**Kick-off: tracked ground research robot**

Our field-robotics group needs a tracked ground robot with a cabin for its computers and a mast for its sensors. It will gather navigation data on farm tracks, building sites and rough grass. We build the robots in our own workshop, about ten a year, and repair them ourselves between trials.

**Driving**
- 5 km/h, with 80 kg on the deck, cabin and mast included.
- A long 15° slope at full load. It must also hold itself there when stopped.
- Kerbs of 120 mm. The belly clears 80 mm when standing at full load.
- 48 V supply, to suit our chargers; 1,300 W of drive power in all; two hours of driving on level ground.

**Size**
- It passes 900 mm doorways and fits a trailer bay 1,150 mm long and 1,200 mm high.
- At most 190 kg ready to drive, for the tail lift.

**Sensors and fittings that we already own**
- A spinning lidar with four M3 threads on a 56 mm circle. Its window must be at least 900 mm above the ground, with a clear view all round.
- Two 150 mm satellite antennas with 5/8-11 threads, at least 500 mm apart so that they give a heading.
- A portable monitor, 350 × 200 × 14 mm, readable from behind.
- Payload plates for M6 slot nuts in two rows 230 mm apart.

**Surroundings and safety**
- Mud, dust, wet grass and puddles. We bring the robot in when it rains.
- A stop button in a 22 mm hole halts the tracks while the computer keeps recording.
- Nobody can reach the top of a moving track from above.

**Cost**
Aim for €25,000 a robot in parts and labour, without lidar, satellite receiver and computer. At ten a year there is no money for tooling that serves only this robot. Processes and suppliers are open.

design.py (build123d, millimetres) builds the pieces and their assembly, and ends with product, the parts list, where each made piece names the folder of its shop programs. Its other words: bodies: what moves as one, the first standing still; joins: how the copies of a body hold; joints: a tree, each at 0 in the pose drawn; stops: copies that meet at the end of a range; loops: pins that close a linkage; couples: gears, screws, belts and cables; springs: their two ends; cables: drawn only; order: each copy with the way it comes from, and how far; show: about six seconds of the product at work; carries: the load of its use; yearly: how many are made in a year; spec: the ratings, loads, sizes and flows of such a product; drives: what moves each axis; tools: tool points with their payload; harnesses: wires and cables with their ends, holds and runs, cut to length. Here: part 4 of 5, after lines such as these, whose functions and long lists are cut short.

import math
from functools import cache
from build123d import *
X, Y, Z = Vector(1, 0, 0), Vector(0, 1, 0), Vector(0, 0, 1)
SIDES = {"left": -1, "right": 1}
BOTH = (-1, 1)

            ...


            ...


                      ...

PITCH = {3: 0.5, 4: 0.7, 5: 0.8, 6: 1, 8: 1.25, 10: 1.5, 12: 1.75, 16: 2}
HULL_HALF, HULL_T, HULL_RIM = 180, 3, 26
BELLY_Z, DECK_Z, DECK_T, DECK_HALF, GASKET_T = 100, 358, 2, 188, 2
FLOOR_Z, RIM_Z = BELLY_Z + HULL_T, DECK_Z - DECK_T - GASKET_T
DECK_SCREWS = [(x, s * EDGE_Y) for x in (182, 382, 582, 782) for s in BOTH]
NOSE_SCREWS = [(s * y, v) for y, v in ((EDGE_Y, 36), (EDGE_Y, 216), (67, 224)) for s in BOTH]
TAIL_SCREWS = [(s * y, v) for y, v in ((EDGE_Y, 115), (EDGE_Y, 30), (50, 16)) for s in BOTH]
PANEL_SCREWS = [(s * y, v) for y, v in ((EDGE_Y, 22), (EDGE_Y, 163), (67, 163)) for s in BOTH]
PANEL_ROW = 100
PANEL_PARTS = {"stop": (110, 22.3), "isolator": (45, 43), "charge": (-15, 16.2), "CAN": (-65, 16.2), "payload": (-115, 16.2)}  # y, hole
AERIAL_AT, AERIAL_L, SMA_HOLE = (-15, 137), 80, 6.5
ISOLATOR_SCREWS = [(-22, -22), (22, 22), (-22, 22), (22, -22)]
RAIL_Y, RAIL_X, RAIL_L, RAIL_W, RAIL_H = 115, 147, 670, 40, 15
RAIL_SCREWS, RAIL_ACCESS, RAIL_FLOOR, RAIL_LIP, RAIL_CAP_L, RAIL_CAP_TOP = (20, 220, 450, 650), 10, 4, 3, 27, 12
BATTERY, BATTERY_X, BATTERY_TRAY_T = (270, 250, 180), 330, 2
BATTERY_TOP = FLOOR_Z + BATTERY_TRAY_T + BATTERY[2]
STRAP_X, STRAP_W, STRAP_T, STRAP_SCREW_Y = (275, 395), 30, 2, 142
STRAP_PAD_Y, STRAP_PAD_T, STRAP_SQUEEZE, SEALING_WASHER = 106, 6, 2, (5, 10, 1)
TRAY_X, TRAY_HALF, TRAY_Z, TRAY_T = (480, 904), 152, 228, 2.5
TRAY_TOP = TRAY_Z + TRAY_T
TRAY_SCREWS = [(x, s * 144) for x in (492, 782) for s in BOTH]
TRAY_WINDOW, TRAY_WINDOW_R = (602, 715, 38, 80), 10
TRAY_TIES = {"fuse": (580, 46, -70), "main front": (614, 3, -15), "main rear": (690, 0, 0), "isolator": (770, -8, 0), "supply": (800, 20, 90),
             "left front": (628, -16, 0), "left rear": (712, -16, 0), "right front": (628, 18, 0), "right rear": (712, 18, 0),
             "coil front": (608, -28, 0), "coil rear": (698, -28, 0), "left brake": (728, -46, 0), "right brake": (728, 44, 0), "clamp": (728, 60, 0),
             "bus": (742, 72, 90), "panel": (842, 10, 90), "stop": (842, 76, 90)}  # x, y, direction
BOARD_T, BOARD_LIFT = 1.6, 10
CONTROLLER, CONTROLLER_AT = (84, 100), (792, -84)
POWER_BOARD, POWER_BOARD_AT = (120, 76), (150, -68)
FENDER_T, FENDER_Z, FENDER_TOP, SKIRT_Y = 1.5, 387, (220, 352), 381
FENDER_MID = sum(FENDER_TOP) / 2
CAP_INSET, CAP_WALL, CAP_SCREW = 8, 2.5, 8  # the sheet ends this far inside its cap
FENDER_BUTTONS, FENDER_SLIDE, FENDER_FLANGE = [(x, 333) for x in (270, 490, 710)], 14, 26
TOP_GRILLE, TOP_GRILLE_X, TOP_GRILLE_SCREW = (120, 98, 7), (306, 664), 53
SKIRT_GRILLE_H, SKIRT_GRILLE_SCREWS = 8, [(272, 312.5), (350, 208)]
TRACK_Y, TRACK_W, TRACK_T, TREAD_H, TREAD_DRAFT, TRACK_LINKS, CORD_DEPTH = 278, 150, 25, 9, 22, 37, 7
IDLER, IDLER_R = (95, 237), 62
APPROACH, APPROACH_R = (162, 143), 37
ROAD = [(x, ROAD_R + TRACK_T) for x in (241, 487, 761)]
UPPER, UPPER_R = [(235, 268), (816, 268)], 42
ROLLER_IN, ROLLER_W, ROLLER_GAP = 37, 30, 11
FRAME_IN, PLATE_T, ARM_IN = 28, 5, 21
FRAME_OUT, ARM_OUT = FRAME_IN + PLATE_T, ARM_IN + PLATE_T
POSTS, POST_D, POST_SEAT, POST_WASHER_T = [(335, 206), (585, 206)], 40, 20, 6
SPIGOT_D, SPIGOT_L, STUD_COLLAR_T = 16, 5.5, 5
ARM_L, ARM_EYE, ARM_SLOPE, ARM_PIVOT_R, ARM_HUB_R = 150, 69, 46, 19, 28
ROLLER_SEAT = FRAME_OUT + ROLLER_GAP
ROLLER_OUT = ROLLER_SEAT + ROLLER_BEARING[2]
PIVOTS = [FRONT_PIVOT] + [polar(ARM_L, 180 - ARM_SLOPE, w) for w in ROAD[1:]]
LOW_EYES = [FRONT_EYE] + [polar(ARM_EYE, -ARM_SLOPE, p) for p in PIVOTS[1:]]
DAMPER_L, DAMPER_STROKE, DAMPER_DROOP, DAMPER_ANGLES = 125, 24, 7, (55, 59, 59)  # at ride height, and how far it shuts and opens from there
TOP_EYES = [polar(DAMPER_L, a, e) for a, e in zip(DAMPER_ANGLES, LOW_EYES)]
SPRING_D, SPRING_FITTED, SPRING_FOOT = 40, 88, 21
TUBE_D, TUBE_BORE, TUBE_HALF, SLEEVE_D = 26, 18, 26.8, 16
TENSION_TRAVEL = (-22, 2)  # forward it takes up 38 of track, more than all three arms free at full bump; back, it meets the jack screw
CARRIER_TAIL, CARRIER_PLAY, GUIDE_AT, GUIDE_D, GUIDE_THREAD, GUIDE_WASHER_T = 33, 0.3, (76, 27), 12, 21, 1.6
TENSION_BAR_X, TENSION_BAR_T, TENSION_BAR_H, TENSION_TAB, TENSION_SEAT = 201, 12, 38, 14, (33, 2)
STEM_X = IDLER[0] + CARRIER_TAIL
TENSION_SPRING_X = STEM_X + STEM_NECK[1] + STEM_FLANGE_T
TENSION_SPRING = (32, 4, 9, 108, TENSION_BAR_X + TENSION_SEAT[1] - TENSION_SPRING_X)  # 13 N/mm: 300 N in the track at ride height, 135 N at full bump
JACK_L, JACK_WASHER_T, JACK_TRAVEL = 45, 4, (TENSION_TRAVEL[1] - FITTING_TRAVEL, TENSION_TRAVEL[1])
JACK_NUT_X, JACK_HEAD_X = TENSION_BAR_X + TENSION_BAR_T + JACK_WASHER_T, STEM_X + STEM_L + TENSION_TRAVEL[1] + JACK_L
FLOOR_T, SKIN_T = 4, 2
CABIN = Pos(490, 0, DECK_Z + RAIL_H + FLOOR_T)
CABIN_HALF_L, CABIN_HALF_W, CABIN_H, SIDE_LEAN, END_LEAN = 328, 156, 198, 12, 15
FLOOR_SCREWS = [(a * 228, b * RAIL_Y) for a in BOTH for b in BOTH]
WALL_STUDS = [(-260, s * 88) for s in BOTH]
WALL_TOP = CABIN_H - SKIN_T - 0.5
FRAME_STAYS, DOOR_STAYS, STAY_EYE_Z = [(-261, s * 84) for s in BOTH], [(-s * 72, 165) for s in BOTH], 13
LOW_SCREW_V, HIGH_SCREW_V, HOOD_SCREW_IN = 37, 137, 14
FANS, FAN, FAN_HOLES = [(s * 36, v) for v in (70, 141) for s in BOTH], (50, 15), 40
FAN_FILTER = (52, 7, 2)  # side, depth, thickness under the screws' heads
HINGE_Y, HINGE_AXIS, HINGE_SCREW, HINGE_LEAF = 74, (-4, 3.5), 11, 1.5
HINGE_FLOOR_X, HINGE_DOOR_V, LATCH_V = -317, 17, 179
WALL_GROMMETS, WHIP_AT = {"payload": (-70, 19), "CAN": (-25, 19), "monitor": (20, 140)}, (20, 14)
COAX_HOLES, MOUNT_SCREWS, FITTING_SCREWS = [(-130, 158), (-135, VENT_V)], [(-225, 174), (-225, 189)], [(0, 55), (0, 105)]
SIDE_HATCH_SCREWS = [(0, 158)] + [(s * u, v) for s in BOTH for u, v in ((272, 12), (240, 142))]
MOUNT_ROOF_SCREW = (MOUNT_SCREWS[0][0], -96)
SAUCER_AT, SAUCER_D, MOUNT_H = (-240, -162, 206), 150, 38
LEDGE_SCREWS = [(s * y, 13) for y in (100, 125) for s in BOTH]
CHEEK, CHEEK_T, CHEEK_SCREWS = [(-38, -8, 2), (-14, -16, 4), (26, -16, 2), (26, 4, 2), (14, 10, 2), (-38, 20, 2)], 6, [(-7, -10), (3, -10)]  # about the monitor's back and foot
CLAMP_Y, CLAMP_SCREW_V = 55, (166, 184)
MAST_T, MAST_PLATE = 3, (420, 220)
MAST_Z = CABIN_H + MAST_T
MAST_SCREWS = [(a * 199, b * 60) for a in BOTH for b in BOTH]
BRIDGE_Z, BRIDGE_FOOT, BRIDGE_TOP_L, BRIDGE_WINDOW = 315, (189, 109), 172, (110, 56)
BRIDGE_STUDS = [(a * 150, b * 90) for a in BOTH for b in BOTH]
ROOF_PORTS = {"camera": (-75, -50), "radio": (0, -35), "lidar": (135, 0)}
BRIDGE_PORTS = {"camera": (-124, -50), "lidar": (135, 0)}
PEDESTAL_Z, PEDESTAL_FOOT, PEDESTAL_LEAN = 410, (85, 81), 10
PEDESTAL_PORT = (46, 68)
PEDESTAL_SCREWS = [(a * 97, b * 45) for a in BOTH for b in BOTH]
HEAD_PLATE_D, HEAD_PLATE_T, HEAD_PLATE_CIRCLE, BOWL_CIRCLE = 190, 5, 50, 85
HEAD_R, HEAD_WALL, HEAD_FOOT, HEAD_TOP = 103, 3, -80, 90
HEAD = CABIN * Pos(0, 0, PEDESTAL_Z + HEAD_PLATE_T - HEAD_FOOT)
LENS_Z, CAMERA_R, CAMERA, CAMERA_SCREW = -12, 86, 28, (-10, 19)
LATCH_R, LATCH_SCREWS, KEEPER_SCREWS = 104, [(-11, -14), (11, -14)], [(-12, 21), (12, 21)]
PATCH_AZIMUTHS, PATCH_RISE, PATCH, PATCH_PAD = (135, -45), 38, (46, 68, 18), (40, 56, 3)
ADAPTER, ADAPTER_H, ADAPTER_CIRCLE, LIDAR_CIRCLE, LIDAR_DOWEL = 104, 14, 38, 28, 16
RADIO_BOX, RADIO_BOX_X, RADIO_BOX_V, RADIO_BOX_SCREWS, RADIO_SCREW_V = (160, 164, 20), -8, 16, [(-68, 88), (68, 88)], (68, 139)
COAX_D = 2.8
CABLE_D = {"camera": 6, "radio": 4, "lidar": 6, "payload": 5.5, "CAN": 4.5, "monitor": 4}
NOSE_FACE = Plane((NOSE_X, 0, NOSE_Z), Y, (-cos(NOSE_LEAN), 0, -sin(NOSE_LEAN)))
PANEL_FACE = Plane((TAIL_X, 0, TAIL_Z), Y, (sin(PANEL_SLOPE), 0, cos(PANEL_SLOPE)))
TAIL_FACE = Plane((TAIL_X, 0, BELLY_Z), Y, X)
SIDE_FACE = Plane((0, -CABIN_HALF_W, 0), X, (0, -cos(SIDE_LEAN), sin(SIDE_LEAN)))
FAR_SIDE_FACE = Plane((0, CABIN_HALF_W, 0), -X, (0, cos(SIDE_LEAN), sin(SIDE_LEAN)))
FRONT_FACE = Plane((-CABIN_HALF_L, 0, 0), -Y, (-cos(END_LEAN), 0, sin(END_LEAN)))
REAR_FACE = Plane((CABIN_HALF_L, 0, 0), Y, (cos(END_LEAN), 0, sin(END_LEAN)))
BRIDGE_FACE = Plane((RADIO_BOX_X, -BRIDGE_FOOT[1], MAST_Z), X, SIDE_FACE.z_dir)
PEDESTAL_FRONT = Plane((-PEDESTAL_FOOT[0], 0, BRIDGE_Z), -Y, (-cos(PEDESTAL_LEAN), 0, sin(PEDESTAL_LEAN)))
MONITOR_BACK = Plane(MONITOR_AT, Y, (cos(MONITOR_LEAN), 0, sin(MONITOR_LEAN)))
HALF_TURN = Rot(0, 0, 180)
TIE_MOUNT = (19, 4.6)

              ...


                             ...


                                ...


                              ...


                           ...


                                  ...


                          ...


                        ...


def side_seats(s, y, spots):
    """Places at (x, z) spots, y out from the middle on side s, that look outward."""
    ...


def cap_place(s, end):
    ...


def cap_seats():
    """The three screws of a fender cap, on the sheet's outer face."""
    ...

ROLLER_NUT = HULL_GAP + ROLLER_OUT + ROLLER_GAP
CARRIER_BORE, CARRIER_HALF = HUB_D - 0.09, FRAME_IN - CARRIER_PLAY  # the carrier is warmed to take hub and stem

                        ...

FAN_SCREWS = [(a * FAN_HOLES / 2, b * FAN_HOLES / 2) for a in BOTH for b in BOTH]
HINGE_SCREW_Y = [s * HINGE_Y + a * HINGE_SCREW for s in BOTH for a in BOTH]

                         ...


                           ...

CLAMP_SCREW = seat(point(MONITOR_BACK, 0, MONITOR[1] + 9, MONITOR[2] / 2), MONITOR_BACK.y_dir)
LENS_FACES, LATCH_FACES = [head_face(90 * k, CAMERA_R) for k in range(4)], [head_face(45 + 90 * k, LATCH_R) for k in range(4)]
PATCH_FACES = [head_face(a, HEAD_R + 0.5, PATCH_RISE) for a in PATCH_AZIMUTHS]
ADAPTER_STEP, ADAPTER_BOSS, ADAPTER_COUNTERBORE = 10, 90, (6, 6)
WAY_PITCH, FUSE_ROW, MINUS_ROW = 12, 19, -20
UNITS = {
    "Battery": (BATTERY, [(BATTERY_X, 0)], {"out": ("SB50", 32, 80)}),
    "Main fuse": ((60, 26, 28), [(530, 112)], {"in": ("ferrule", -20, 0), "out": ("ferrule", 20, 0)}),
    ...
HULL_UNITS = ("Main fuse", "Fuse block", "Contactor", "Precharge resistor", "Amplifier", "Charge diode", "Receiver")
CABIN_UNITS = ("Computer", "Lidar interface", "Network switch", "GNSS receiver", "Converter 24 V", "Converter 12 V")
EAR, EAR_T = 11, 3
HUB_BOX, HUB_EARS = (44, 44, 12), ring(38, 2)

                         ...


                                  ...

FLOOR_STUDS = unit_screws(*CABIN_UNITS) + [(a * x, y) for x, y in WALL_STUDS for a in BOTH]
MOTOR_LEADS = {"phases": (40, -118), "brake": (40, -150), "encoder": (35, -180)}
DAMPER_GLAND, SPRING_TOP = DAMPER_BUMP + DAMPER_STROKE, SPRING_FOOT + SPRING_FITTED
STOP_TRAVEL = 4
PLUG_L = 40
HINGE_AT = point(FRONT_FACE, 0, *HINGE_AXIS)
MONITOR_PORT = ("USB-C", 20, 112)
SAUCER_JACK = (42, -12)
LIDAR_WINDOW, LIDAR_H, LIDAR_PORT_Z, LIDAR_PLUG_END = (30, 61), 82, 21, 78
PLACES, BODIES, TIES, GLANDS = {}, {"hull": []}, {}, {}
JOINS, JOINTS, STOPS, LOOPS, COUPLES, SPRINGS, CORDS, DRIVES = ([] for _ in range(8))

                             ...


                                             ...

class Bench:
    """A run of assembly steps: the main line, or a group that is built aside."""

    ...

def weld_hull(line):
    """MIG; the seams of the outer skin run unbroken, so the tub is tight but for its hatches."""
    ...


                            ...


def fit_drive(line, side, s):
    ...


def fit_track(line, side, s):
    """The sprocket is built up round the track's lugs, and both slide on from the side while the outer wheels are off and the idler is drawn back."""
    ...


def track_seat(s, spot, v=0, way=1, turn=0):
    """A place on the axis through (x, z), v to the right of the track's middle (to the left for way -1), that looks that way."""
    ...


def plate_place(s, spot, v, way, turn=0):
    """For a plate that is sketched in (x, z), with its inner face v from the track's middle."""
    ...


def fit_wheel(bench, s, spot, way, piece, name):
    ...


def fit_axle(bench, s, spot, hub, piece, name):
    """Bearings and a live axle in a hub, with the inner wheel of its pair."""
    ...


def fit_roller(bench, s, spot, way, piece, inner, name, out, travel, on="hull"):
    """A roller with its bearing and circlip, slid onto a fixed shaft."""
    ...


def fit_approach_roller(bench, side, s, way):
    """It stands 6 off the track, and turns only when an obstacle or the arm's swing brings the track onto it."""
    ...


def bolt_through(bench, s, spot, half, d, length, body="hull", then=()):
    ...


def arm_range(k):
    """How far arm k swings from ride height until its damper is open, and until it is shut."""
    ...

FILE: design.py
def build_arm(side, s, k):
    """A swing arm with its inner wheels and its coil-over damper."""
    name, tube_body, rod_body = f"{side} arm {k + 1}", f"{side} damper {k + 1}", f"{side} damper rod {k + 1}"
    arm, pivot = Bench(name + " set", name), PIVOTS[k]
    tube = arm.put("Pivot tube", track_seat(s, pivot))
    hub = None
    for way in BOTH:  # TIG fillets, in a jig
        plate = arm.put("Arm plate" if k else "Front arm plate", plate_place(s, pivot, ARM_IN, way, -ARM_SLOPE if k else 0), Y * way)
        hub = hub or arm.put("Arm hub", track_seat(s, ROAD[k]), travel=90)
        join([tube, hub], plate, "weld")
    join(arm.each("Pivot bush", [track_seat(s, pivot, TUBE_HALF, way) for way in BOTH]), tube, "press")
    arm.put("Pivot sleeve", track_seat(s, pivot, -FRAME_IN), travel=60, body="hull")
    joint(name, "hinge", "hull", track_seat(s, pivot).position, -Y, range=arm_range(k), holds_by="load")

    up = Vector(cos(DAMPER_ANGLES[k]), 0, sin(DAMPER_ANGLES[k]))
    at = seat(track_seat(s, LOW_EYES[k]).position, up, Y.cross(up))
    damper = Bench(tube_body + " set")
    barrel, rod = damper.unit([("Damper body", at, tube_body), ("Damper rod", at, rod_body)], Z)
    spring = damper.put("Spring" if k else "Front spring", at * Pos(0, 0, SPRING_FOOT), -up, 120)
    damper.put("Spring seat", at * Pos(0, 0, SPRING_FOOT), -up, body=rod_body)
    damper.each("Lower eye spacer", [track_seat(s, LOW_EYES[k], 0, way) for way in BOTH], body=name)
    damper.each("Upper eye spacer", [track_seat(s, TOP_EYES[k], 0, way) for way in BOTH])
    arm.mount(damper, up)
    bolt_through(arm, s, LOW_EYES[k], ARM_OUT, 8, 65, name)
    joint(tube_body, "hinge", "hull", track_seat(s, TOP_EYES[k]).position, -Y)
    joint(rod_body, "slide", tube_body, at.position, up, range=[-DAMPER_DROOP, DAMPER_STROKE])
    LOOPS.append({"between": [rod_body, name], "at": at.position, "axis": Y})
    STOPS.extend({"joint": name, "at": end, "between": [rod, barrel]} for end in arm_range(k))
    SPRINGS.append({"copy": spring, "from": [tube_body, at.position + up * SPRING_TOP], "to": [rod_body, at.position + up * SPRING_FOOT]})

    fit_axle(arm, s, ROAD[k], hub, "Road wheel", f"{side} road wheel {k + 1}")
    if k == 0:
        arm.put("Approach spacer", track_seat(s, APPROACH, -ARM_IN), -X)
        arm.put("Approach axle", track_seat(s, APPROACH), travel=130)
        fit_approach_roller(arm, side, s, -s)
    return arm


def tension_seat(s, x): return seat((x, s * TRACK_Y, IDLER[1]), X, Y)


def fit_idler(line, side, s, plate, screw):
    """A spring pushes the idler forward, and keeps the track taut as the arms work."""
    slide, foot = f"{side} tensioner", tension_seat(s, TENSION_SPRING_X)
    idler = Bench(f"{side} idler set", slide)
    carrier = idler.put("Idler carrier", track_seat(s, IDLER))
    hub = idler.put("Idler hub", track_seat(s, IDLER), travel=90)
    stem = idler.put("Spring stem", tension_seat(s, STEM_X), travel=70)
    join([hub, stem], carrier, "press")
    joint(slide, "slide", "hull", track_seat(s, IDLER).position, X, range=list(TENSION_TRAVEL), holds_by="load")
    fit_axle(idler, s, IDLER, hub, "Idler wheel", f"{side} idler")
    spring = idler.put("Tension spring", foot, travel=60, body="hull")
    line.mount(idler, -X, 150)
    guide = (IDLER[0] + GUIDE_AT[0], IDLER[1] + GUIDE_AT[1])
    for way in (-s, s):  # each screw clamps its bush, and leaves the plate free under the washer
        bush = line.put("Guide bush", track_seat(s, guide, CARRIER_HALF, way), travel=30, body=slide)
        line.put("Clamp washer", track_seat(s, guide, FRAME_OUT + CARRIER_PLAY, way), travel=30, body=slide)
        line.put("Hex bolt M8x25", track_seat(s, guide, FRAME_OUT + CARRIER_PLAY + GUIDE_WASHER_T, way), travel=30, body=slide)
    STOPS.extend({"joint": slide, "at": end, "between": pair} for end, pair in zip(TENSION_TRAVEL, ([bush, plate], [stem, screw])))
    SPRINGS.append({"copy": spring, "from": ["hull", foot.position + X * TENSION_SPRING[-1]], "to": [slide, foot.position]})

def fit_jack_screw(line, side, s):
    """The idler's back stop, which takes the track's pull in reverse and under the brake. It is set 2 off the stem at ride height, and locked."""
    jack, lock = f"{side} jack screw", f"{side} jack nut"
    bench = Bench(jack + " set", jack)
    screw = bench.put(f"Hex bolt M10x{JACK_L}", tension_seat(s, JACK_HEAD_X))
    bench.put("Thin nut M10", tension_seat(s, JACK_NUT_X), -X, 50, lock)
    washer = bench.put("Jack washer", tension_seat(s, JACK_NUT_X - JACK_WASHER_T), -X, body=lock)
    bar = bench.put("Tension bar", tension_seat(s, TENSION_BAR_X) * Rot(180, 0, 0), body="hull")
    line.mount(bench, Y * s, 110)
    turns = [360 * x / PITCH[10] for x in JACK_TRAVEL]
    joint(jack, "screw", "hull", tension_seat(s, JACK_HEAD_X).position, -X, pitch=PITCH[10], range=turns, after={lock: turns[1]})
    joint(lock, "screw", jack, tension_seat(s, JACK_NUT_X).position, X, pitch=PITCH[10], range=[0, 360 * (JACK_HEAD_X - JACK_NUT_X - 5) / PITCH[10]], holds_by=[washer, bar])
    STOPS.append({"joint": lock, "at": 0, "between": [washer, bar]})
    return screw


def fit_running_gear(line, side, s):
    out, rolling = Y * s, {}

    def upper_rollers(way):
        for spot, end in zip(UPPER, ("front", "rear")):
            name = f"{side} {end} {'outer' if way == s else 'inner'} roller"
            rolling[name] = fit_roller(line, s, spot, way, "Upper roller", ROLLER_IN, name, out, 190)

    def spacers(v): line.each("Roller spacer", [track_seat(s, spot, v, s) for spot in UPPER], travel=170)
    line.each("Frame post", side_seats(s, HULL_HALF, POSTS))
    line.each("Roller shaft", side_seats(s, HULL_HALF, UPPER))
    for piece, depth in (("Stud collar", 2 * HULL_T), ("Lock nut M12", 2 * HULL_T + STUD_COLLAR_T)):
        line.each(piece, behind(side_seats(s, HULL_HALF, POSTS + UPPER), depth), travel=45, then=[X * -28, Z * 200])
    upper_rollers(-s)
    spacers(-ROLLER_SEAT)
    line.put("Frame plate", plate_place(s, (0, 0), FRAME_IN, -s), out, 160)
    line.each("Frame spacer", [track_seat(s, spot, -FRAME_IN, s) for spot in POSTS + UPPER], travel=150)
    screw = fit_jack_screw(line, side, s)
    plate = line.put("Frame plate", plate_place(s, (0, 0), FRAME_IN, s), out, 100)
    line.each("Post washer", [track_seat(s, spot, FRAME_OUT, s) for spot in POSTS])
    line.each("Lock nut M12", [track_seat(s, spot, FRAME_OUT + POST_WASHER_T, s) for spot in POSTS])
    spacers(FRAME_OUT)
    for k in range(len(ROAD)):
        line.mount(build_arm(side, s, k), -Z, 200)
        bolt_through(line, s, PIVOTS[k], FRAME_OUT, 10, 80)
        bolt_through(line, s, TOP_EYES[k], FRAME_OUT, 8, 80, then=[((ROAD[1][0] - TOP_EYES[k][0]) / 4, 0, 150)])
    fit_idler(line, side, s, plate, screw)

    track, sprocket = fit_track(line, side, s)
    upper_rollers(s)
    spacers(ROLLER_OUT)
    line.each("Lock nut M16", side_seats(s, HULL_HALF + ROLLER_NUT, UPPER), travel=40)
    for piece, spot, name in [("Road wheel", spot, f"{side} road wheel {k}") for k, spot in enumerate(ROAD, 1)] + [("Idler wheel", IDLER, f"{side} idler")]:
        rolling[name] = fit_wheel(line, s, spot, s, piece, name)
    fit_approach_roller(line, side, s, s)
    # The sprocket's pins drive the lugs, and the discs only carry the band
    COUPLES.extend({"follows": name, "drive": f"{side} track", "between": [disc, sprocket], "belt": track} for name, disc in rolling.items())


def fit_units(bench, names, face, fastener):
    for name in names:
        bench.each(name, seats(face, UNITS[name][1]), travel=70)
    bench.each(fastener, seats(face, unit_screws(*names), EAR_T))


def fit_board(bench, piece, size, at, underside, sheet):
    join(bench.each("Standoff", seats(underside, board_holes(size, at)), -Z, 15), sheet, "press")
    bench.put(piece, underside.location * Pos(*at, BOARD_LIFT))
    bench.each("Button screw M3x6", seats(underside, board_holes(size, at), BOARD_LIFT + BOARD_T))


def fit_electrics(line):
    fit_units(line, ["Brake chopper"], level(FLOOR_Z), "Lock nut M4")  # the belly is its heat sink
    line.put("Battery", Pos(BATTERY_X, 0, FLOOR_Z + BATTERY_TRAY_T), travel=260)
    for k, x in enumerate(STRAP_X):
        feet = [(x, s * STRAP_SCREW_Y) for s in BOTH]
        bench = Bench(f"battery strap {k + 1}")
        strap = bench.put("Battery strap", Pos(x, 0, 0))
        bench.clinch(5, seats(level(FLOOR_Z + STRAP_T), feet), strap)
        join(bench.each("Battery pad", [Pos(x, s * STRAP_PAD_Y, BATTERY_TOP - STRAP_SQUEEZE / 2) for s in BOTH], -Z, 190), strap, "glue")
        line.mount(bench, Z, 260)
        line.each("Sealing washer", behind(seats(level(BELLY_Z), feet), 0))
        line.each("Button screw M5x10", behind(seats(level(BELLY_Z), feet), SEALING_WASHER[2]))
    tray = Bench("electronics")
    sheet = tray.put("Electronics tray", Pos(0, 0, TRAY_Z))
    tray.clinch(4, behind(seats(level(TRAY_Z), unit_screws(*HULL_UNITS)), 0), sheet)
    x0, x1, y0, y1 = TRAY_WINDOW
    join(tray.each("Edge strip", [Pos((x0 + x1) / 2, s * (y0 + y1) / 2, TRAY_Z) * Rot(0, 0, 90 - 90 * s) for s in BOTH]), sheet, "snap")
    fit_board(tray, "Controller board", CONTROLLER, CONTROLLER_AT, level(TRAY_Z), sheet)
    fit_units(tray, HULL_UNITS, level(TRAY_TOP), "Button screw M4x8")
    (_, width, _), spots, ports = UNITS["Amplifier"]
    for k, ((side, s), (x, y)) in enumerate(zip(SIDES.items(), spots), 1):
        tray.stick_mounts(f"Amplifier-{k}", {f"{side} phases": seat((x + ports["phases"][1], y - s * width / 2, TRAY_TOP + 16), Y * -s, Z)})
    line.mount(tray, path=[[0, 0, 45], [600, 0, 0]])
    line.each("Button screw M5x8", seats(level(TRAY_TOP), TRAY_SCREWS))


def panel_place(part): return PANEL_FACE.location * Pos(PANEL_PARTS[part][0], PANEL_ROW)


def fit_switch_panel(line):
    panel = Bench("switch panel")
    sheet = panel.put("Switch panel", PANEL_FACE.location)
    panel.clinch(4, behind(seats(Plane(panel_place("isolator")), ISOLATOR_SCREWS), HULL_T), sheet)
    at = panel_place("stop")
    switch, button = panel.unit([("Stop switch", at, "hull"), ("Stop button", at, "stop button")], PANEL_FACE.z_dir)
    panel.each("Stop nut", behind([at], HULL_T), travel=40)
    joint("stop button", "slide", "hull", at.position, -PANEL_FACE.z_dir, range=[0, STOP_TRAVEL], holds_by=[switch, button])
    at = panel_place("isolator")
    switch, knob = panel.unit([("Isolator", at, "hull"), ("Isolator knob", at, "isolator")], PANEL_FACE.z_dir)
    panel.each("Button screw M4x10", seats(Plane(at), ISOLATOR_SCREWS, 4))
    joint("isolator", "hinge", "hull", at.position, PANEL_FACE.z_dir, range=[0, 90], holds_by=[switch, knob])
    outlets = [panel_place(part) for part in ("charge", "CAN", "payload")]
    for piece, at in zip(("Charge socket", "CAN socket", "Payload socket"), outlets):
        panel.put(piece, at)
    panel.each("Thin nut M16", behind(outlets, HULL_T))
    panel.put("Socket cap", outlets[0])
    panel.each("Receiver aerial", seats(PANEL_FACE, [AERIAL_AT]))
    panel.each("Whip nut", behind(seats(PANEL_FACE, [AERIAL_AT]), HULL_T), travel=10)
    fit_gasket(line, "Panel")
    line.mount(panel, PANEL_FACE.z_dir)
    line.each("Button screw M5x8", seats(PANEL_FACE, PANEL_SCREWS))


def fit_fender(line, side, s):
    """It hangs on its buttons, and the two skirt screws keep it from sliding off them."""
    bench = Bench(f"{side} fender")
    sheet = bench.put(f"{side.title()} fender", Pos())
    for x in TOP_GRILLE_X:
        crown = Plane((x, s * FENDER_MID, FENDER_Z))
        bench.put("Top grille", crown.location)
        bench.each("Tapping screw 2.2x6.5", behind(seats(crown, [(a * TOP_GRILLE_SCREW, 0) for a in BOTH]), FENDER_T))
    bench.put(f"{side.title()} skirt grille", Pos(), Y * s)
    bench.each("Tapping screw 2.2x6.5", behind(side_seats(s, SKIRT_Y, SKIRT_GRILLE_SCREWS), FENDER_T))
    for end in (0, 1):
        bench.put("Fender cap", cap_place(s, end), X * BOTH[end], 60)
        bench.each("Tapping screw 3.5x9.5", [cap_place(s, end) * p * Pos(0, 0, CAP_WALL) for p in cap_seats()])
    join(bench.put(f"{side.title()} edge trim", Pos(), in_place="wound"), sheet, "clamp")
    line.mount(bench, path=[[FENDER_SLIDE, 0, 0], [0, s * 14, 0], [0, 0, 18], [0, s * 220, 0]])
    line.each("Button screw M6x12", side_seats(s, SKIRT_Y, UPPER))


def close_hull(line):
    for name in ("Nose", "Tail", "Deck"):
        fit_gasket(line, name)
    line.put("Nose plate", Pos(), NOSE_FACE.z_dir, 80)
    line.each("Button screw M5x8", seats(NOSE_FACE, NOSE_SCREWS))
    line.put("Tail plate", TAIL_FACE.location)
    line.each("Button screw M5x8", seats(TAIL_FACE, TAIL_SCREWS))
    deck = Bench("deck")
    sheet = deck.put("Deck", Pos())
    for s in BOTH:
        spots = [(RAIL_X + x, s * RAIL_Y) for x in RAIL_SCREWS]
        deck.clinch(5, behind(seats(level(DECK_Z), spots), DECK_T), sheet)
        rail = deck.put("Rail", Pos(RAIL_X, s * RAIL_Y, DECK_Z))
        for x, y in FLOOR_SCREWS:
            if y * s > 0:
                deck.put("Slot nut", CABIN * Pos(x, y, -FLOOR_T - RAIL_LIP), X * math.copysign(1, x), 140)
        deck.each("Cap screw M5x10", seats(level(DECK_Z + RAIL_FLOOR), spots))
        for end in (0, 1):
            join(deck.put("Rail cap", Pos(RAIL_X + end * RAIL_L, s * RAIL_Y, DECK_Z) * Rot(0, 0, 180 - 180 * end), X * BOTH[end]), rail, "snap")
    line.mount(deck, Z)
    line.each("Button screw M5x8", seats(level(DECK_Z), DECK_SCREWS))


def on_cabin(face): return Plane(CABIN * face.location)


def fit_gland(line, name, away):
    """On a cable that is laid; away: the side from which the hand comes."""
    kind, sheet, t, face, spot = ("Roof", "Mast plate-1", MAST_T, level(MAST_Z), ROOF_PORTS[name]) if name in ROOF_PORTS else ("Wall", "Rear wall-1", SKIN_T, REAR_FACE, WALL_GROMMETS[name])
    face = on_cabin(face)
    [gland] = line.each(f"{kind} gland {CABLE_D[name]}", seats(face, [spot]), travel=t + 4, then=[away])
    join(gland, sheet, "snap")
    GLANDS[name] = {"by": gland, "at": point(face, *spot, -t / 2), "along": face.z_dir, "after": gland}


def fit_stay_eyes(bench, places, sheet):
    """Eye nuts on flush studs, for the door's stay cords. Gives the lowest point of each eye."""
    join(bench.each("Stay stud", behind(places, 0), way_of(places[0])), sheet, "press")
    bench.each("Stay eye", behind(places, SKIN_T), travel=10)
    return [spot_of(p, Z * STAY_EYE_Z) - Z * 8 for p in behind(places, SKIN_T)]


def fit_cabin(line):
    floor_face, front, rear = on_cabin(Plane.XY), on_cabin(FRONT_FACE), on_cabin(REAR_FACE)
    cabin = Bench("cabin")
    floor = cabin.put("Cabin floor", CABIN)
    join(cabin.each("Floor stud", seats(floor_face, FLOOR_STUDS, -FLOOR_T), -Z), floor, "press")
    cabin.clinch(4, behind([CABIN * p for end in BOTH for p in hood_seats(end, LOW_SCREW_V)], 2 * SKIN_T + FLOOR_T), floor)
    cabin.tie_mounts(floor)
    fit_board(cabin, "Power board", POWER_BOARD, POWER_BOARD_AT, floor_face.offset(-FLOOR_T), floor)
    for piece, at in (("Door frame", CABIN), ("Rear wall", CABIN * HALF_TURN)):
        wall = Bench(piece.lower())
        sheet = wall.put(piece, at)
        wall.clinch(4, behind([at * p for p in hood_seats(-1, HIGH_SCREW_V)], 2 * SKIN_T), sheet)
        wall.tie_mounts(sheet)
        if piece == "Door frame":
            fixed_eyes = fit_stay_eyes(wall, seats(on_cabin(level(WALL_TOP)), FRAME_STAYS), sheet)
        else:
            wall.clinch(4, behind(seats(rear, LEDGE_SCREWS), SKIN_T), sheet)
            wall.each("Whip antenna", seats(rear, [WHIP_AT]))
            wall.each("Whip nut", behind(seats(rear, [WHIP_AT]), SKIN_T), travel=10)
            shelf = Bench("monitor ledge")
            shelf.clinch(3, behind([CABIN * p for s in BOTH for p in cheek_seats(s)], SKIN_T), shelf.put("Monitor ledge", CABIN))
            wall.mount(shelf, path=[[0, 0, 25], [250, 0, 80]])
            wall.each("Button screw M4x8", seats(rear, LEDGE_SCREWS, SKIN_T), travel=10)
            for s in BOTH:
                at = CABIN * Pos(0, s * CLAMP_Y, 0)
                clamp = wall.put("Monitor clamp", at, rear.z_dir)
                join(wall.put("Insert", at * CLAMP_SCREW), clamp, "press")  # knurled and heat-set
                wall.each("Tapping screw 3.5x9.5", behind(seats(rear, [(s * CLAMP_Y, v) for v in CLAMP_SCREW_V]), SKIN_T))
        cabin.mount(wall, Z)
        cabin.each("Lock nut M4", [PLACES[piece][0] * Pos(x, y, SKIN_T) for x, y in WALL_STUDS])

    door, lock = Bench("door set", "door"), front.location * Pos(0, LATCH_V)
    leaf = door.put("Door", front.location)
    door.clinch(3, behind(seats(front, [(u, HINGE_DOOR_V) for u in HINGE_SCREW_Y]), 0), leaf)
    for fixed, moving in zip(fixed_eyes, fit_stay_eyes(door, seats(front, DOOR_STAYS, SKIN_T), leaf)):
        bight = (fixed + moving) / 2 - Z * 135
        CORDS.append({"d": 1.5, "finish": "stainless steel", "through": [["hull", fixed, -Z], ["door", bight, -X], ["door", moving, Z]]})
    door.tie_mounts(leaf)
    door.each("Fan", behind(seats(front, FANS), 0))
    door.each("Fan filter", seats(front, FANS, SKIN_T))
    door.each("Tapping screw 4.2x13", seats(front, [(u + a, v + b) for u, v in FANS for a, b in FAN_SCREWS], SKIN_T + FAN_FILTER[2]))
    barrel, wing = door.unit([("Latch barrel", lock, "door"), ("Latch wing", lock, "door latch")], front.z_dir)
    door.each("Latch nut", behind([lock], 0))
    for s in BOTH:
        at = CABIN * Pos(0, s * HINGE_Y, 0)
        door.unit([("Hinge foot", at, "hull"), ("Hinge leaf", at, "door")], -X)
    door.each("Button screw M3x6", seats(front, [(u, HINGE_DOOR_V) for u in HINGE_SCREW_Y], SKIN_T + HINGE_LEAF))
    cabin.mount(door, -X)
    cabin.each("Button screw M3x5", behind(seats(floor_face, [(HINGE_FLOOR_X, y) for y in HINGE_SCREW_Y]), FLOOR_T + HINGE_LEAF))
    cabin.put("Latch cam", lock, -front.z_dir, body="door latch")
    cabin.each("Button screw M3x6", behind([lock], 11), body="door latch")
    fit_units(cabin, CABIN_UNITS, floor_face, "Lock nut M4")
    (_, _, height), [(x, y)], _ = UNITS["Converter 24 V"]
    cabin.stick_mounts("Converter 24 V-1", {"converter": CABIN * Pos(x - 22, y + 21, height)})
    line.mount(cabin, Z)
    line.each("Button screw M6x12", seats(floor_face, FLOOR_SCREWS))
    line.put("CAN plug", panel_place("CAN"))
    line.put("Payload plug", panel_place("payload"))
    for name in ("CAN", "payload"):
        fit_gland(line, name, Vector(60, 0, -10))

    axis = spot_of(CABIN, HINGE_AT)
    hinge, rest = (axis.X, axis.Z), (RAIL_X - RAIL_CAP_TOP, DECK_Z + RAIL_H)  # the stay cords come taut just short of the rail caps, and carry the open door
    wide = math.floor(10 * (bearing_of(hinge, rest) % 360 + math.degrees(math.asin(HINGE_LEAF / math.dist(hinge, rest))) - 90 + END_LEAN)) / 10
    joint("door", "hinge", "hull", axis, -Y, range=[0, wide], after={"door latch": 90})
    joint("door latch", "hinge", "door", lock.position, front.z_dir, range=[0, 90], holds_by=[barrel, wing])
    STOPS.extend([{"joint": "door", "at": 0, "between": [leaf, "Door frame-1"]}, {"joint": "door", "at": wide, "between": [leaf, "Rail cap-1"]}])


def fit_panes(bench, face, sheet):
    panes = [face.location * Pos(0, 0, -1.5 * SKIN_T) * Rot(0, flip, 0) for flip in (0, 180)]
    join(bench.each("Pane", panes, -face.z_dir), sheet, "glue")  # elastic tape


def fit_hood(line):
    hood = Bench("hood")
    sheet = hood.put("Hood", CABIN)
    hood.clinch(5, behind(seats(on_cabin(level(CABIN_H)), MAST_SCREWS), SKIN_T), sheet)
    hood.clinch(4, behind(seats(on_cabin(FAR_SIDE_FACE), SIDE_HATCH_SCREWS), SKIN_T), sheet)
    hood.tie_mounts(sheet)
    fit_panes(hood, on_cabin(SIDE_FACE), sheet)
    for at, coax in zip((CABIN, CABIN * HALF_TURN), COAX_HOLES):
        face = Plane(at * SIDE_FACE.location)
        join(hood.each("Coax grommet", seats(face, [coax])), sheet, "snap")
        hood.put("Antenna mount", at, face.z_dir)
        hood.each("Tapping screw 3.5x9.5", behind(seats(face, MOUNT_SCREWS) + [at * Pos(*MOUNT_ROOF_SCREW, CABIN_H)], SKIN_T))
    line.mount(hood, path=[FRONT_FACE.y_dir * 13, Z * 260])
    for v, length in ((LOW_SCREW_V, 12), (HIGH_SCREW_V, 8)):
        line.each(f"Button screw M4x{length}", [CABIN * p for end in BOTH for p in hood_seats(end, v)])
    at = CABIN * MONITOR_BACK.location
    line.unit([("Monitor", at, "hull"), ("Monitor glass", at, "hull")], -Y, 360)
    line.each("Cap screw M4x10", [CABIN * Pos(0, s * CLAMP_Y, 0) * CLAMP_SCREW * Pos(0, 0, 1) for s in BOTH])
    for s in BOTH:
        line.put("Monitor cheek", CABIN * ledge_end(s, CHEEK_T / 2).location, Y * s)
        line.each("Cap screw M3x12", [CABIN * p for p in cheek_seats(s, CHEEK_T)])
    fit_gland(line, "monitor", Y * 200)


def fit_side_hatch(line):
    """It goes on once the leads from monitor, mast and antennas are plugged in."""
    hatch, face = Bench("side hatch"), on_cabin(FAR_SIDE_FACE)
    skin = face.offset(SKIN_T)
    fit_panes(hatch, skin, hatch.put("Side hatch", face.location))
    hatch.put("Side fitting", skin.location)
    hatch.each("Tapping screw 3.5x9.5", behind(seats(skin, FITTING_SCREWS), SKIN_T))
    line.mount(hatch, path=[face.z_dir * 12, X * -50, face.z_dir * 100])
    line.each("Button screw M4x8", seats(skin, SIDE_HATCH_SCREWS), travel=12)


def fit_mast(line):
    mast = Bench("mast")
    roof, deck, top = (on_cabin(level(z)) for z in (CABIN_H, BRIDGE_Z, PEDESTAL_Z))
    plate = mast.put("Mast plate", roof.location)
    join(mast.each("Bridge stud", seats(roof, BRIDGE_STUDS), -Z), plate, "press")
    span, side = Bench("bridge"), on_cabin(BRIDGE_FACE)
    bridge = span.put("Bridge", CABIN)
    span.clinch(4, behind(seats(deck, PEDESTAL_SCREWS), MAST_T), bridge)
    join(span.each("Mast grommet", seats(deck, BRIDGE_PORTS.values())), bridge, "snap")
    stump = Bench("pedestal")
    pedestal = stump.put("Pedestal", CABIN)
    stump.clinch(4, behind(seats(top, ring(HEAD_PLATE_CIRCLE, 4, 45)), MAST_T), pedestal)
    join(stump.each("Mast grommet", seats(on_cabin(PEDESTAL_FRONT), [PEDESTAL_PORT])), pedestal, "snap")
    span.mount(stump, Z)
    span.each("Button screw M4x8", seats(deck, PEDESTAL_SCREWS, MAST_T))
    case = Bench("radio")
    case.put("Radio box", side.location)
    case.put("Radio", side.location, -side.y_dir, 150)
    case.each("Button screw M3x6", seats(side, [(0, v) for v in RADIO_SCREW_V], RADIO_BOX[2]))
    span.mount(case, side.z_dir)
    span.each("Tapping screw 3.5x13", behind(seats(side, RADIO_BOX_SCREWS), MAST_T))
    mast.mount(span, Z)
    mast.each("Lock nut M4", seats(roof, BRIDGE_STUDS, 2 * MAST_T), travel=8)
    bowl = Bench("bowl")
    bowl.put("Head plate", top.location)
    bowl.put("Camera hub", top.offset(HEAD_PLATE_T).location)
    bowl.each("Button screw M4x8", seats(top, HUB_EARS, HEAD_PLATE_T + EAR_T))
    bowl.put("Head bowl", HEAD)
    bowl.each("Button screw M4x16", behind(seats(top, ring(BOWL_CIRCLE, 4)), 0))
    for spot in ring(BOWL_CIRCLE, 4):
        bowl.each("Lock nut M4", seats(top, [spot], HEAD_PLATE_T + 5), travel=6.5, then=[Vector(spot)])
    mast.mount(bowl, Z)
    mast.each("Button screw M4x10", seats(top, ring(HEAD_PLATE_CIRCLE, 4, 45), HEAD_PLATE_T))
    faces = {kind: [Plane(HEAD * f.location) for f in planes] for kind, planes in (("lens", LENS_FACES), ("latch", LATCH_FACES), ("patch", PATCH_FACES))}
    for face in faces["lens"]:
        mast.put("Camera", face.location * Pos(0, LENS_Z), path=[list(face.z_dir * -22), [0, 0, 50]])
        mast.each("Tapping screw 2.9x9.5", [seat(point(face, s * CAMERA_SCREW[1], LENS_Z - CAMERA / 2 + 3, CAMERA_SCREW[0]), Z) for s in BOTH])
    line.mount(mast, Z)
    line.each("Button screw M5x8", seats(roof, MAST_SCREWS, MAST_T))
    for name in ("radio", "camera"):
        fit_gland(line, name, X * -240)
    saucers = [at * Pos(SAUCER_AT) for at in PLACES["Antenna mount"]]
    line.each("Saucer antenna", saucers, travel=130)
    line.each("Antenna bolt", behind(saucers, MOUNT_H), travel=62)

    crown = Plane(HEAD * Pos(0, 0, HEAD_TOP))
    lidar = Bench("lidar")
    adapter = lidar.put("Lidar adapter", crown.location)
    join(lidar.each("Dowel", seats(crown, ring(LIDAR_DOWEL, 2), ADAPTER_H - 6)), adapter, "press")
    lidar.unit([("Lidar", crown.offset(ADAPTER_H).location, "hull"), ("Lidar window", crown.offset(ADAPTER_H + LIDAR_WINDOW[0]).location, "hull")], Z)
    lidar.each("Cap screw M3x12", behind(seats(crown, ring(LIDAR_CIRCLE, 4, 45)), -ADAPTER_COUNTERBORE[1]))
    lidar.put("Lidar plug", seat(point(crown, 0, 0, ADAPTER_H + LIDAR_PORT_Z), X))
    lid = Bench("dome")
    dome = lid.put("Head dome", HEAD)
    lid.mount(lidar, Z)
    lid.each("Button screw M4x12", behind(seats(crown, ring(ADAPTER_CIRCLE, 4)), 5))
    for face in faces["patch"]:  # foam tape
        tape = lid.put("Antenna pad", face.location)
        join([dome, lid.put("Patch antenna", face.offset(PATCH_PAD[2]).location)], tape, "glue")
    for face in faces["latch"]:
        lid.put("Latch keeper", face.location)
        lid.each("Tapping screw 2.2x6.5", seats(face, KEEPER_SCREWS, 1))
    line.mount(lid, Z)
    fit_gland(line, "lidar", X * 90)
    for face in faces["latch"]:
        line.put("Head latch", face.location)
        line.each("Tapping screw 2.2x6.5", seats(face, LATCH_SCREWS, 1))


LINE = Bench()
weld_hull(LINE)
for side, s in SIDES.items():
    fit_drive(LINE, side, s)
    fit_running_gear(LINE, side, s)
fit_electrics(LINE)
fit_switch_panel(LINE)
close_hull(LINE)
fit_cabin(LINE)
fit_hood(LINE)
fit_mast(LINE)
fit_side_hatch(LINE)
for side, s in SIDES.items():
    fit_fender(LINE, side, s)


# ======== Wiring
# 48 V, 35 A, and 94 A for the 3 s that the amplifiers allow their peak: battery > main fuse 50 A > isolator > fuse block, on 16 mm2 (Battery lead, Main feed). Its six ways:
#   2 x 30 A, slow, on 6 mm2 (15.5 A, peak 45 A): a pole of the contactor > amplifier (Left feed, Right feed) > motor (phases), with its encoder and Hall sensors (encoder).
#        A resistor across each pole (precharge) fills the amplifier's capacitors; the controller closes the contactor once both report 90 % of the battery's voltage.
#   15 A on 2.5 mm2: brake chopper (Chopper lead), which holds the bus under 57 V downhill when the battery takes no charge
#   3 A on AWG20: controller board (Controller supply), which makes 5 V 1 A and 3.3 V 0.3 A, feeds the amplifiers' logic, and reaches them (CAN) and the receiver (Receiver lead, Aerial coax).
#        The stop button (Stop lead) opens the feed of the contactor's coil (Coil lead), of both brakes (brake) and of both safe-torque-off inputs (CAN).
#        The contactor's mirror contact (Coil lead) shows a welded pole.
#   15 A on 2.5 mm2: charge socket (Panel loom), for an outside charger of up to 10 A, with the isolator on; a diode keeps its pins dead
#   7.5 A on AWG16: payload socket (Panel loom) > Payload cable > power board > both converters
#   The controller lies in the middle of the drives' bus, which the two amplifiers terminate.
# 24 V, 6 A: computer 2.5 A, lidar through its interface 0.8 A, network switch with the radio on PoE 0.5 A
# 12 V, 3 A: GNSS receiver 0.25 A, four fans 0.1 A each (Cabin loom)
# 5 V from two USB-C ports of the computer, 3 A each: monitor 1.6 A; camera hub with four cameras 1.2 A, and 2 A while its modem sends

HARNESSES, BUS_COLOURS = [], ("yellow", "green", "black", "red", "orange")
FEEDBACK = {"+5V": "red", "GND": "blue", "A+": "white", "A-": "brown", "B+": "green", "B-": "yellow", "Z+": "grey", "Z-": "pink",
            "HALL_U": "black", "HALL_V": "violet", "HALL_W": "grey-pink", "THERMISTOR": "red-blue"}
HOST_BUS, HOST_PINS = ("CAN_H", "CAN_L", "GND"), (4, 5, 3)  # M12 pins of CiA 303-1


def cab(x, y, z): return spot_of(CABIN, (x, y, z))
def terminal(on, by, at, out, **more): return {"on": on, "by": by, "at": at, "out": out, **more}
def controller(ref, keyed="marker sleeves"): return {"board": "Controller board-1", "ref": ref, "keyed": keyed}
def power_board(ref): return {"board": "Power board-1", "ref": ref, "keyed": "marker sleeves"}
def panel_end(on, part, depth, by, pitch): return terminal(on, by, spot_of(panel_place(part), Z * -depth), -PANEL_FACE.z_dir, row=Y, pitch=pitch)
def outlet(name, part, by, **more): return terminal(f"{name} socket-1", by, spot_of(panel_place(part), Z * PLUG_L), PANEL_FACE.z_dir, drawn=f"{name} plug-1", **more)
def through(face, spot, *depths): return [point(on_cabin(face), *spot, w) for w in depths]
def pair(net, a, b, size, amps, back="GND", pins=(1, 2)): return [[net, f"{a}.{pins[0]}", f"{b}.1", f"{size} red", amps], [back, f"{a}.{pins[1]}", f"{b}.2", f"{size} black", amps]]
def signals(*nets, pins=(1, 2, 3, 4, 5)): return [[net, f"a.{k}", f"b.{pin}", f"AWG24 {colour}", 0.1] for k, (net, pin, colour) in enumerate(zip(nets, pins, BUS_COLOURS), 1)]


def port(name, socket, copy=0, **more):
    (_, _, height), spots, ports = UNITS[name]
    (kind, u, v), (x, y) = ports[socket], spots[copy]
    foot = CABIN.position if name in CABIN_UNITS else Z * {"Battery": BATTERY_TOP - height, "Brake chopper": FLOOR_Z}.get(name, TRAY_TOP)
    return terminal(f"{name}-{copy + 1}", kind, foot + Vector(x + u, y + v, height), Z, **{"row": Y, **more})


def fused_way(name): return port("Fuse block", name, row=-X, pitch=-MINUS_ROW)


def tray_tie(name, d):
    x, y, turn = TRAY_TIES[name]
    return {"tie": "Electronics tray-1", "at": [x, y, TRAY_TOP + d / 2 + 0.2], "along": [round(cos(turn), 3), round(sin(turn), 3), 0]}


def mount_tie(name, d):
    copy, place = TIES[name]
    return {"tie": copy, "at": spot_of(place, Z * (TIE_MOUNT[1] + d / 2 + 0.2)), "along": way_of(place, X)}


def harness(name, after, ends, runs, holds=None, **conductors):
    HARNESSES.append({"name": name, "after": after, "ends": ends, "holds": holds or {}, "runs": runs, **conductors})


def lead(name, after, a, b, way, wires, holds=None, cover=None):
    """Loose wires from one end to another."""
    run = ["a", *way, "b"]
    harness(name, after, {"a": a, "b": b}, [{"via": run, "cover": cover} if cover else run], holds, wires=wires)


def cable(name, after, a, b, way, kind, d, holds=None, **more):
    harness(name, after, {"a": a, "b": b}, [["a", *way, "b"]], holds, cables=[{"kind": kind, "d": d, "from": "a", "to": "b", **more}])


def wire_power(step):
    heavy, feed, branch = "16 mm2 silicone", "6 mm2 silicone", "2.5 mm2 silicone"
    poles = [terminal("Isolator-1", "ferrule", spot_of(panel_place("isolator"), (s * 9, 0, -32)), -PANEL_FACE.z_dir) for s in BOTH]
    (_, width, height), [(x, y)], _ = UNITS["Fuse block"]
    bar = terminal("Fuse block-1", "ferrule", Vector(x + MINUS_ROW, y - width / 2, TRAY_TOP + height / 2), -Y)

    def spine(name, d): return {end: tray_tie(f"{name} {end}", d) for end in ("front", "rear")}
    harness("Battery lead", step,
            {"battery": port("Battery", "out"), "fuse in": port("Main fuse", "in"), "fuse out": port("Main fuse", "out"), "bar": bar, "isolator": poles[0]},
            [["battery", 145, "fork"], ["fork", 72, "fuse in"], ["fork", 145, "tie"], ["fuse out", 150, [554, 102, 296], [564, 78, 290], "tie"], {"via": ["tie", 58, "front", 77, "rear"], "cover": "braid"},
             ["rear", 102, "bar"], ["rear", 82, "last", 170, "isolator"]],
            {"fork": {"at": [484, 80, 316], "along": [1, 0, -0.5]}, "tie": tray_tie("fuse", 15), "last": tray_tie("isolator", 7.6), **spine("main", 15)},
            wires=[["BAT+", "battery.1", "fuse in.1", f"{heavy} red", 35], ["FUSED+", "fuse out.1", "isolator.1", f"{heavy} red", 35], ["GND", "battery.2", "bar.1", f"{heavy} black", 35]])
    lead("Main feed", step, poles[1], port("Fuse block", "plus"), [140], [["MAIN+", "a.1", "b.1", f"{heavy} red", 35]])
    lead("Controller supply", step, fused_way("controller"), controller("J1", "Mini-Fit plug, the only one on the board"), [130, "tie", 90], pair("+48V", "a", "b", "AWG20", 0.8), {"tie": tray_tie("supply", 3.5)})
    lead("Chopper lead", step, fused_way("chopper"), port("Brake chopper", "lead"), [95, "tie", 135, [698, 58, 218]], pair("CHOPPER+", "a", "b", branch, 10), {"tie": tray_tie("clamp", 7)}, "sleeve")
    harness("Panel loom", step,
            {"charge way": fused_way("charge"), "payload way": fused_way("payload"), "anode": port("Charge diode", "anode"), "cathode": port("Charge diode", "cathode"),
             "charger": panel_end("Charge socket-1", "charge", 15, "solder", 5), "payload": panel_end("Payload socket-1", "payload", 15, "solder", 5)},
            [["charge way", 150, "tie"], ["payload way", 165, "tie"], ["tie", 76, "cathode"], ["tie", 140, "charger"], ["charger", 120, "anode"], ["tie", 190, [846, -50, 275], "payload"]], {"tie": tray_tie("panel", 9)},
            wires=[["CHARGER+", "charger.1", "anode.1", f"{branch} red", 10], ["CHARGE+", "cathode.1", "charge way.1", f"{branch} red", 10], ["GND", "charge way.2", "charger.2", f"{branch} black", 10],
                   *pair("PAYLOAD+", "payload way", "payload", "AWG16 silicone", 3)])
    for k, (side, s) in enumerate(SIDES.items()):
        drive, run = f"DRIVE_{side[0].upper()}+", f"RUN_{side[0].upper()}+"
        harness(f"{side.title()} feed", step, {"way": fused_way(side), "in": port("Contactor", f"{side} in"), "out": port("Contactor", f"{side} out"), "amplifier": port("Amplifier", "supply", k)},
                [{"via": ["way", (150, 130)[k], "rear", 85, "front"], "cover": "braid"}, ["front", 125, "in"], ["front", 130, "fork"], ["out", (95, 110)[k], "fork"], ["fork", 54, "amplifier"]],
                {"fork": {"at": [590, s * 80, 316], "along": [0.4, s, 0]}, **spine(side, 10)},
                wires=[[drive, "way.1", "in.1", f"{feed} red", 15.5], [run, "out.1", "amplifier.1", f"{feed} red", 15.5], ["GND", "way.2", "amplifier.2", f"{feed} black", 15.5]])
        lead(f"{side.title()} precharge", step, port("Contactor", f"{side} precharge", pitch=8), port("Precharge resistor", "lead", k), [(100, 115)[k]], pair(drive, "a", "b", branch, 0.25, run))

def motor_lead(k, kind, **more):
    place, (r, z) = PLACES["Motor stator"][k], MOTOR_LEADS[kind]
    return terminal(f"Motor stator-{k + 1}", "lead", spot_of(place, (r, 0, z)), way_of(place, X), **more)


def wire_drives(step):
    for k, (side, s) in enumerate(SIDES.items()):
        name, brake = side.title(), f"BRAKE_{side[0].upper()}"
        lead(f"{name} phases", step, motor_lead(k, "phases", row=X), port("Amplifier", "phases", k), [98, "tie", 112],
             [[phase, f"a.{n}", f"b.{n}", f"2.5 mm2 silicone {colour}", 17] for n, (phase, colour) in enumerate(zip("UVW", ("yellow", "green", "blue")), 1)],
             {"tie": mount_tie(f"{side} phases", 8.4)}, "braid")
        cable(f"{name} encoder", step, motor_lead(k, "encoder"), port("Amplifier", "encoder", k), [260, [626, s * 52, 205], [630, s * 46, 280], [630, s * 80, 315]], "12x0.14 screened cable", 6,
              cores=[[net, str(n), str(n), colour, 0.1] for n, (net, colour) in enumerate(FEEDBACK.items(), 1)])
        lead(f"{name} brake", step, controller(f"J{4 + k}"), motor_lead(k, "brake", row=X), [(50, 120)[k], "tie", 145, [700, s * 45, 215], [660, s * 60, 170]],
             pair("RUN", "a", "b", "AWG22", 0.2, brake), {"tie": tray_tie(f"{side} brake", 3.2)}, "twisted")
    bus = signals("DRIVE_H", "DRIVE_L", "GND", "VBUS", "RUN")
    lead("Left CAN", step, controller("J6"), port("Amplifier", "CAN"), [70], bus, cover="twisted")
    lead("Right CAN", step, controller("J7"), port("Amplifier", "CAN", 1), [150, [770, 0, 262], "tie", 80], bus, {"tie": tray_tie("bus", 4)}, "twisted")
    lead("Host CAN", step, controller("J8"), panel_end("CAN socket-1", "CAN", 15, "solder", 4), [125], signals(*HOST_BUS, pins=HOST_PINS), cover="twisted")
    lead("Receiver lead", step, controller("J9"), port("Receiver", "bus"), [90], signals("SBUS", "+5V", "GND"), cover="twisted")
    cable("Aerial coax", step, terminal("Receiver aerial-1", "SMA", point(PANEL_FACE, *AERIAL_AT, -9), -PANEL_FACE.z_dir), port("Receiver", "aerial"), [180], "coax", COAX_D)
    lead("Coil lead", step, controller("J3"), port("Contactor", "coil"), [80, "rear", 92, "front", 90], signals("RUN", "COIL", "GND", "MIRROR"),
         {name: tray_tie(f"coil {name}", 3.2) for name in ("front", "rear")}, "twisted")
    lead("Stop lead", step, controller("J2", "5.08 mm flanged plug, the only one on the board"), panel_end("Stop switch-1", "stop", 34, "ferrule", 8), [140, [826, 5, 264], "tie", 120], pair("VBUS", "a", "b", "AWG22", 0.5, "RUN"),
         {"tie": tray_tie("stop", 3.2)}, "twisted")


def wire_cabin(step):
    for ref, volts, drawn, given, way in (("J2", 24, 2.4, 4, [90]), ("J3", 12, 0.2, 0.7, [130, "tie", 76])):
        lead(f"Converter lead {volts} V", step, power_board(ref), port(f"Converter {volts} V", "lead"), way,
             [[net, f"a.{n}", f"b.{n}", f"AWG18 {colour}", amps]
              for n, (net, colour, amps) in enumerate([(f"FEED_{volts}", "red", drawn), ("GND", "black", drawn), (f"+{volts}V", "yellow", given), ("GND", "black", given)], 1)],
             {"tie": mount_tie("converter", 6)} if "tie" in way else None, "ties")
    lead("Computer supply", step, power_board("J4"), port("Computer", "supply"), [115], pair("COMPUTER", "a", "b", "AWG20", 2.5))
    lead("Lidar supply", step, power_board("J5"), port("Lidar interface", "supply"), [55], pair("LIDAR", "a", "b", "AWG22", 0.8))
    door, fans = on_cabin(FRONT_FACE), [f"fan {k + 1}" for k in range(len(FANS))]
    harness("Cabin loom", step,
            {"fans": power_board("J8"), "feed": power_board("J7"), "GNSS": port("GNSS receiver", "supply"), "outlet": power_board("J6"), "switch": port("Network switch", "supply"),
             "pulse": port("GNSS receiver", "pulse"), "lidar": port("Lidar interface", "pulse"),
             **{fan: terminal(f"Fan-{k + 1}", "lead", point(door, u - math.copysign(FAN[0] / 2 - 1, u), v, -FAN[1]), -door.z_dir, row=door.y_dir) for k, (fan, (u, v)) in enumerate(zip(fans, FANS))}},
            [["fans", 75, "rear"], ["feed", 100, "rear"], ["outlet", 120, "rear"], ["lidar", 80, "rear"], ["rear", 75, "switch"],
             {"via": ["rear", 107, "middle"], "cover": "spiral"}, ["middle", 120, "GNSS"], ["middle", 115, "pulse"],
             {"via": ["middle", 122, "front", 102, "sill", 155, "door", 39, "fan tie"], "cover": "spiral"}, *[["fan tie", 60, fan] for fan in fans]],
            {name: mount_tie(name, d) for name, d in (("rear", 6), ("middle", 6), ("front", 5), ("sill", 5), ("door", 5), ("fan tie", 5))},
            wires=[*pair("GNSS", "feed", "GNSS", "AWG24", 0.25), *pair("SWITCH", "outlet", "switch", "AWG24", 0.5), *pair("PPS", "pulse", "lidar", "AWG26", 0.01),
                   *[wire for k, fan in enumerate(fans) for wire in pair("FANS", "fans", fan, "AWG26", 0.1, pins=(k + 1, k + 5))]])
    cable("Lidar patch cord", step, port("Network switch", "lidar"), port("Lidar interface", "net"), [135], "Cat6 slim", 4)
    cable("Computer patch cord", step, port("Network switch", "computer"), port("Computer", "net"), [135], "Cat6 slim", 4)
    cable("GNSS data", step, port("GNSS receiver", "USB"), port("Computer", "GNSS"), [135, "tie", 170], "USB cable", 3.5, {"tie": mount_tie("data", 3.5)}, amps=0.1)
    rear = on_cabin(REAR_FACE)
    cable("Whip coax", step, terminal("Whip antenna-1", "SMA", point(rear, *WHIP_AT, -9), -rear.z_dir), port("Computer", "aerial"), [35, "tie", 160], "coax", COAX_D, {"tie": mount_tie("whip", COAX_D)})


def wire_outside():
    cable("Payload cable", "Payload plug-1", outlet("Payload", "payload", "M12 power 4", keyed="T coding"), power_board("J1"), [185, [915, -100, 390], "gland", 57, "tie", 115],
          "2x0.75 cable", CABLE_D["payload"], {"gland": GLANDS["payload"], "tie": mount_tie("payload", CABLE_D["payload"])}, cores=[["+48V", "1", "1", "red", 3], ["GND", "2", "2", "black", 3]])
    cable("CAN cable", "CAN plug-1", outlet("CAN", "CAN", "M12 5", keyed="A coding"), port("Computer", "CAN"), [185, [915, -52, 390], "gland", 56, "tie", 185],
          "3x0.34 screened cable", CABLE_D["CAN"], {"gland": GLANDS["CAN"], "tie": mount_tie("CAN", CABLE_D["CAN"])},
          cores=[[net, str(pin), str(k), colour, 0.1] for k, (net, pin, colour) in enumerate(zip(HOST_BUS, HOST_PINS, BUS_COLOURS), 1)])
    back = on_cabin(MONITOR_BACK)
    cable("Monitor cable", "Monitor-1", terminal("Monitor-1", MONITOR_PORT[0], point(back, *MONITOR_PORT[1:]), -back.z_dir, row=Y), port("Computer", "display"),
          [23, "gland", 140], "USB cable", CABLE_D["monitor"], {"gland": GLANDS["monitor"]}, amps=1.6)
    jack = Vector(SAUCER_AT) + Vector(*SAUCER_JACK, -4)
    for k, (side, at, way) in enumerate((("left", CABIN, [115, "grommet", 215]), ("right", CABIN * HALF_TURN, [105, "grommet", 165, "tie", 230]))):
        hole = point(SIDE_FACE, *COAX_HOLES[k], -SKIN_T / 2)
        cable(f"{side.title()} GNSS coax", "Antenna bolt-2", terminal(f"Saucer antenna-{k + 1}", "SMA", spot_of(at, jack), -Z, fitted_in_place=True), port("GNSS receiver", side, keyed="marker sleeves"),
              way, "coax", COAX_D,
              {"grommet": {"by": f"Coax grommet-{k + 1}", "at": spot_of(at, hole), "along": way_of(at, SIDE_FACE.z_dir)}} | ({"tie": mount_tie("roof", COAX_D)} if k else {}))
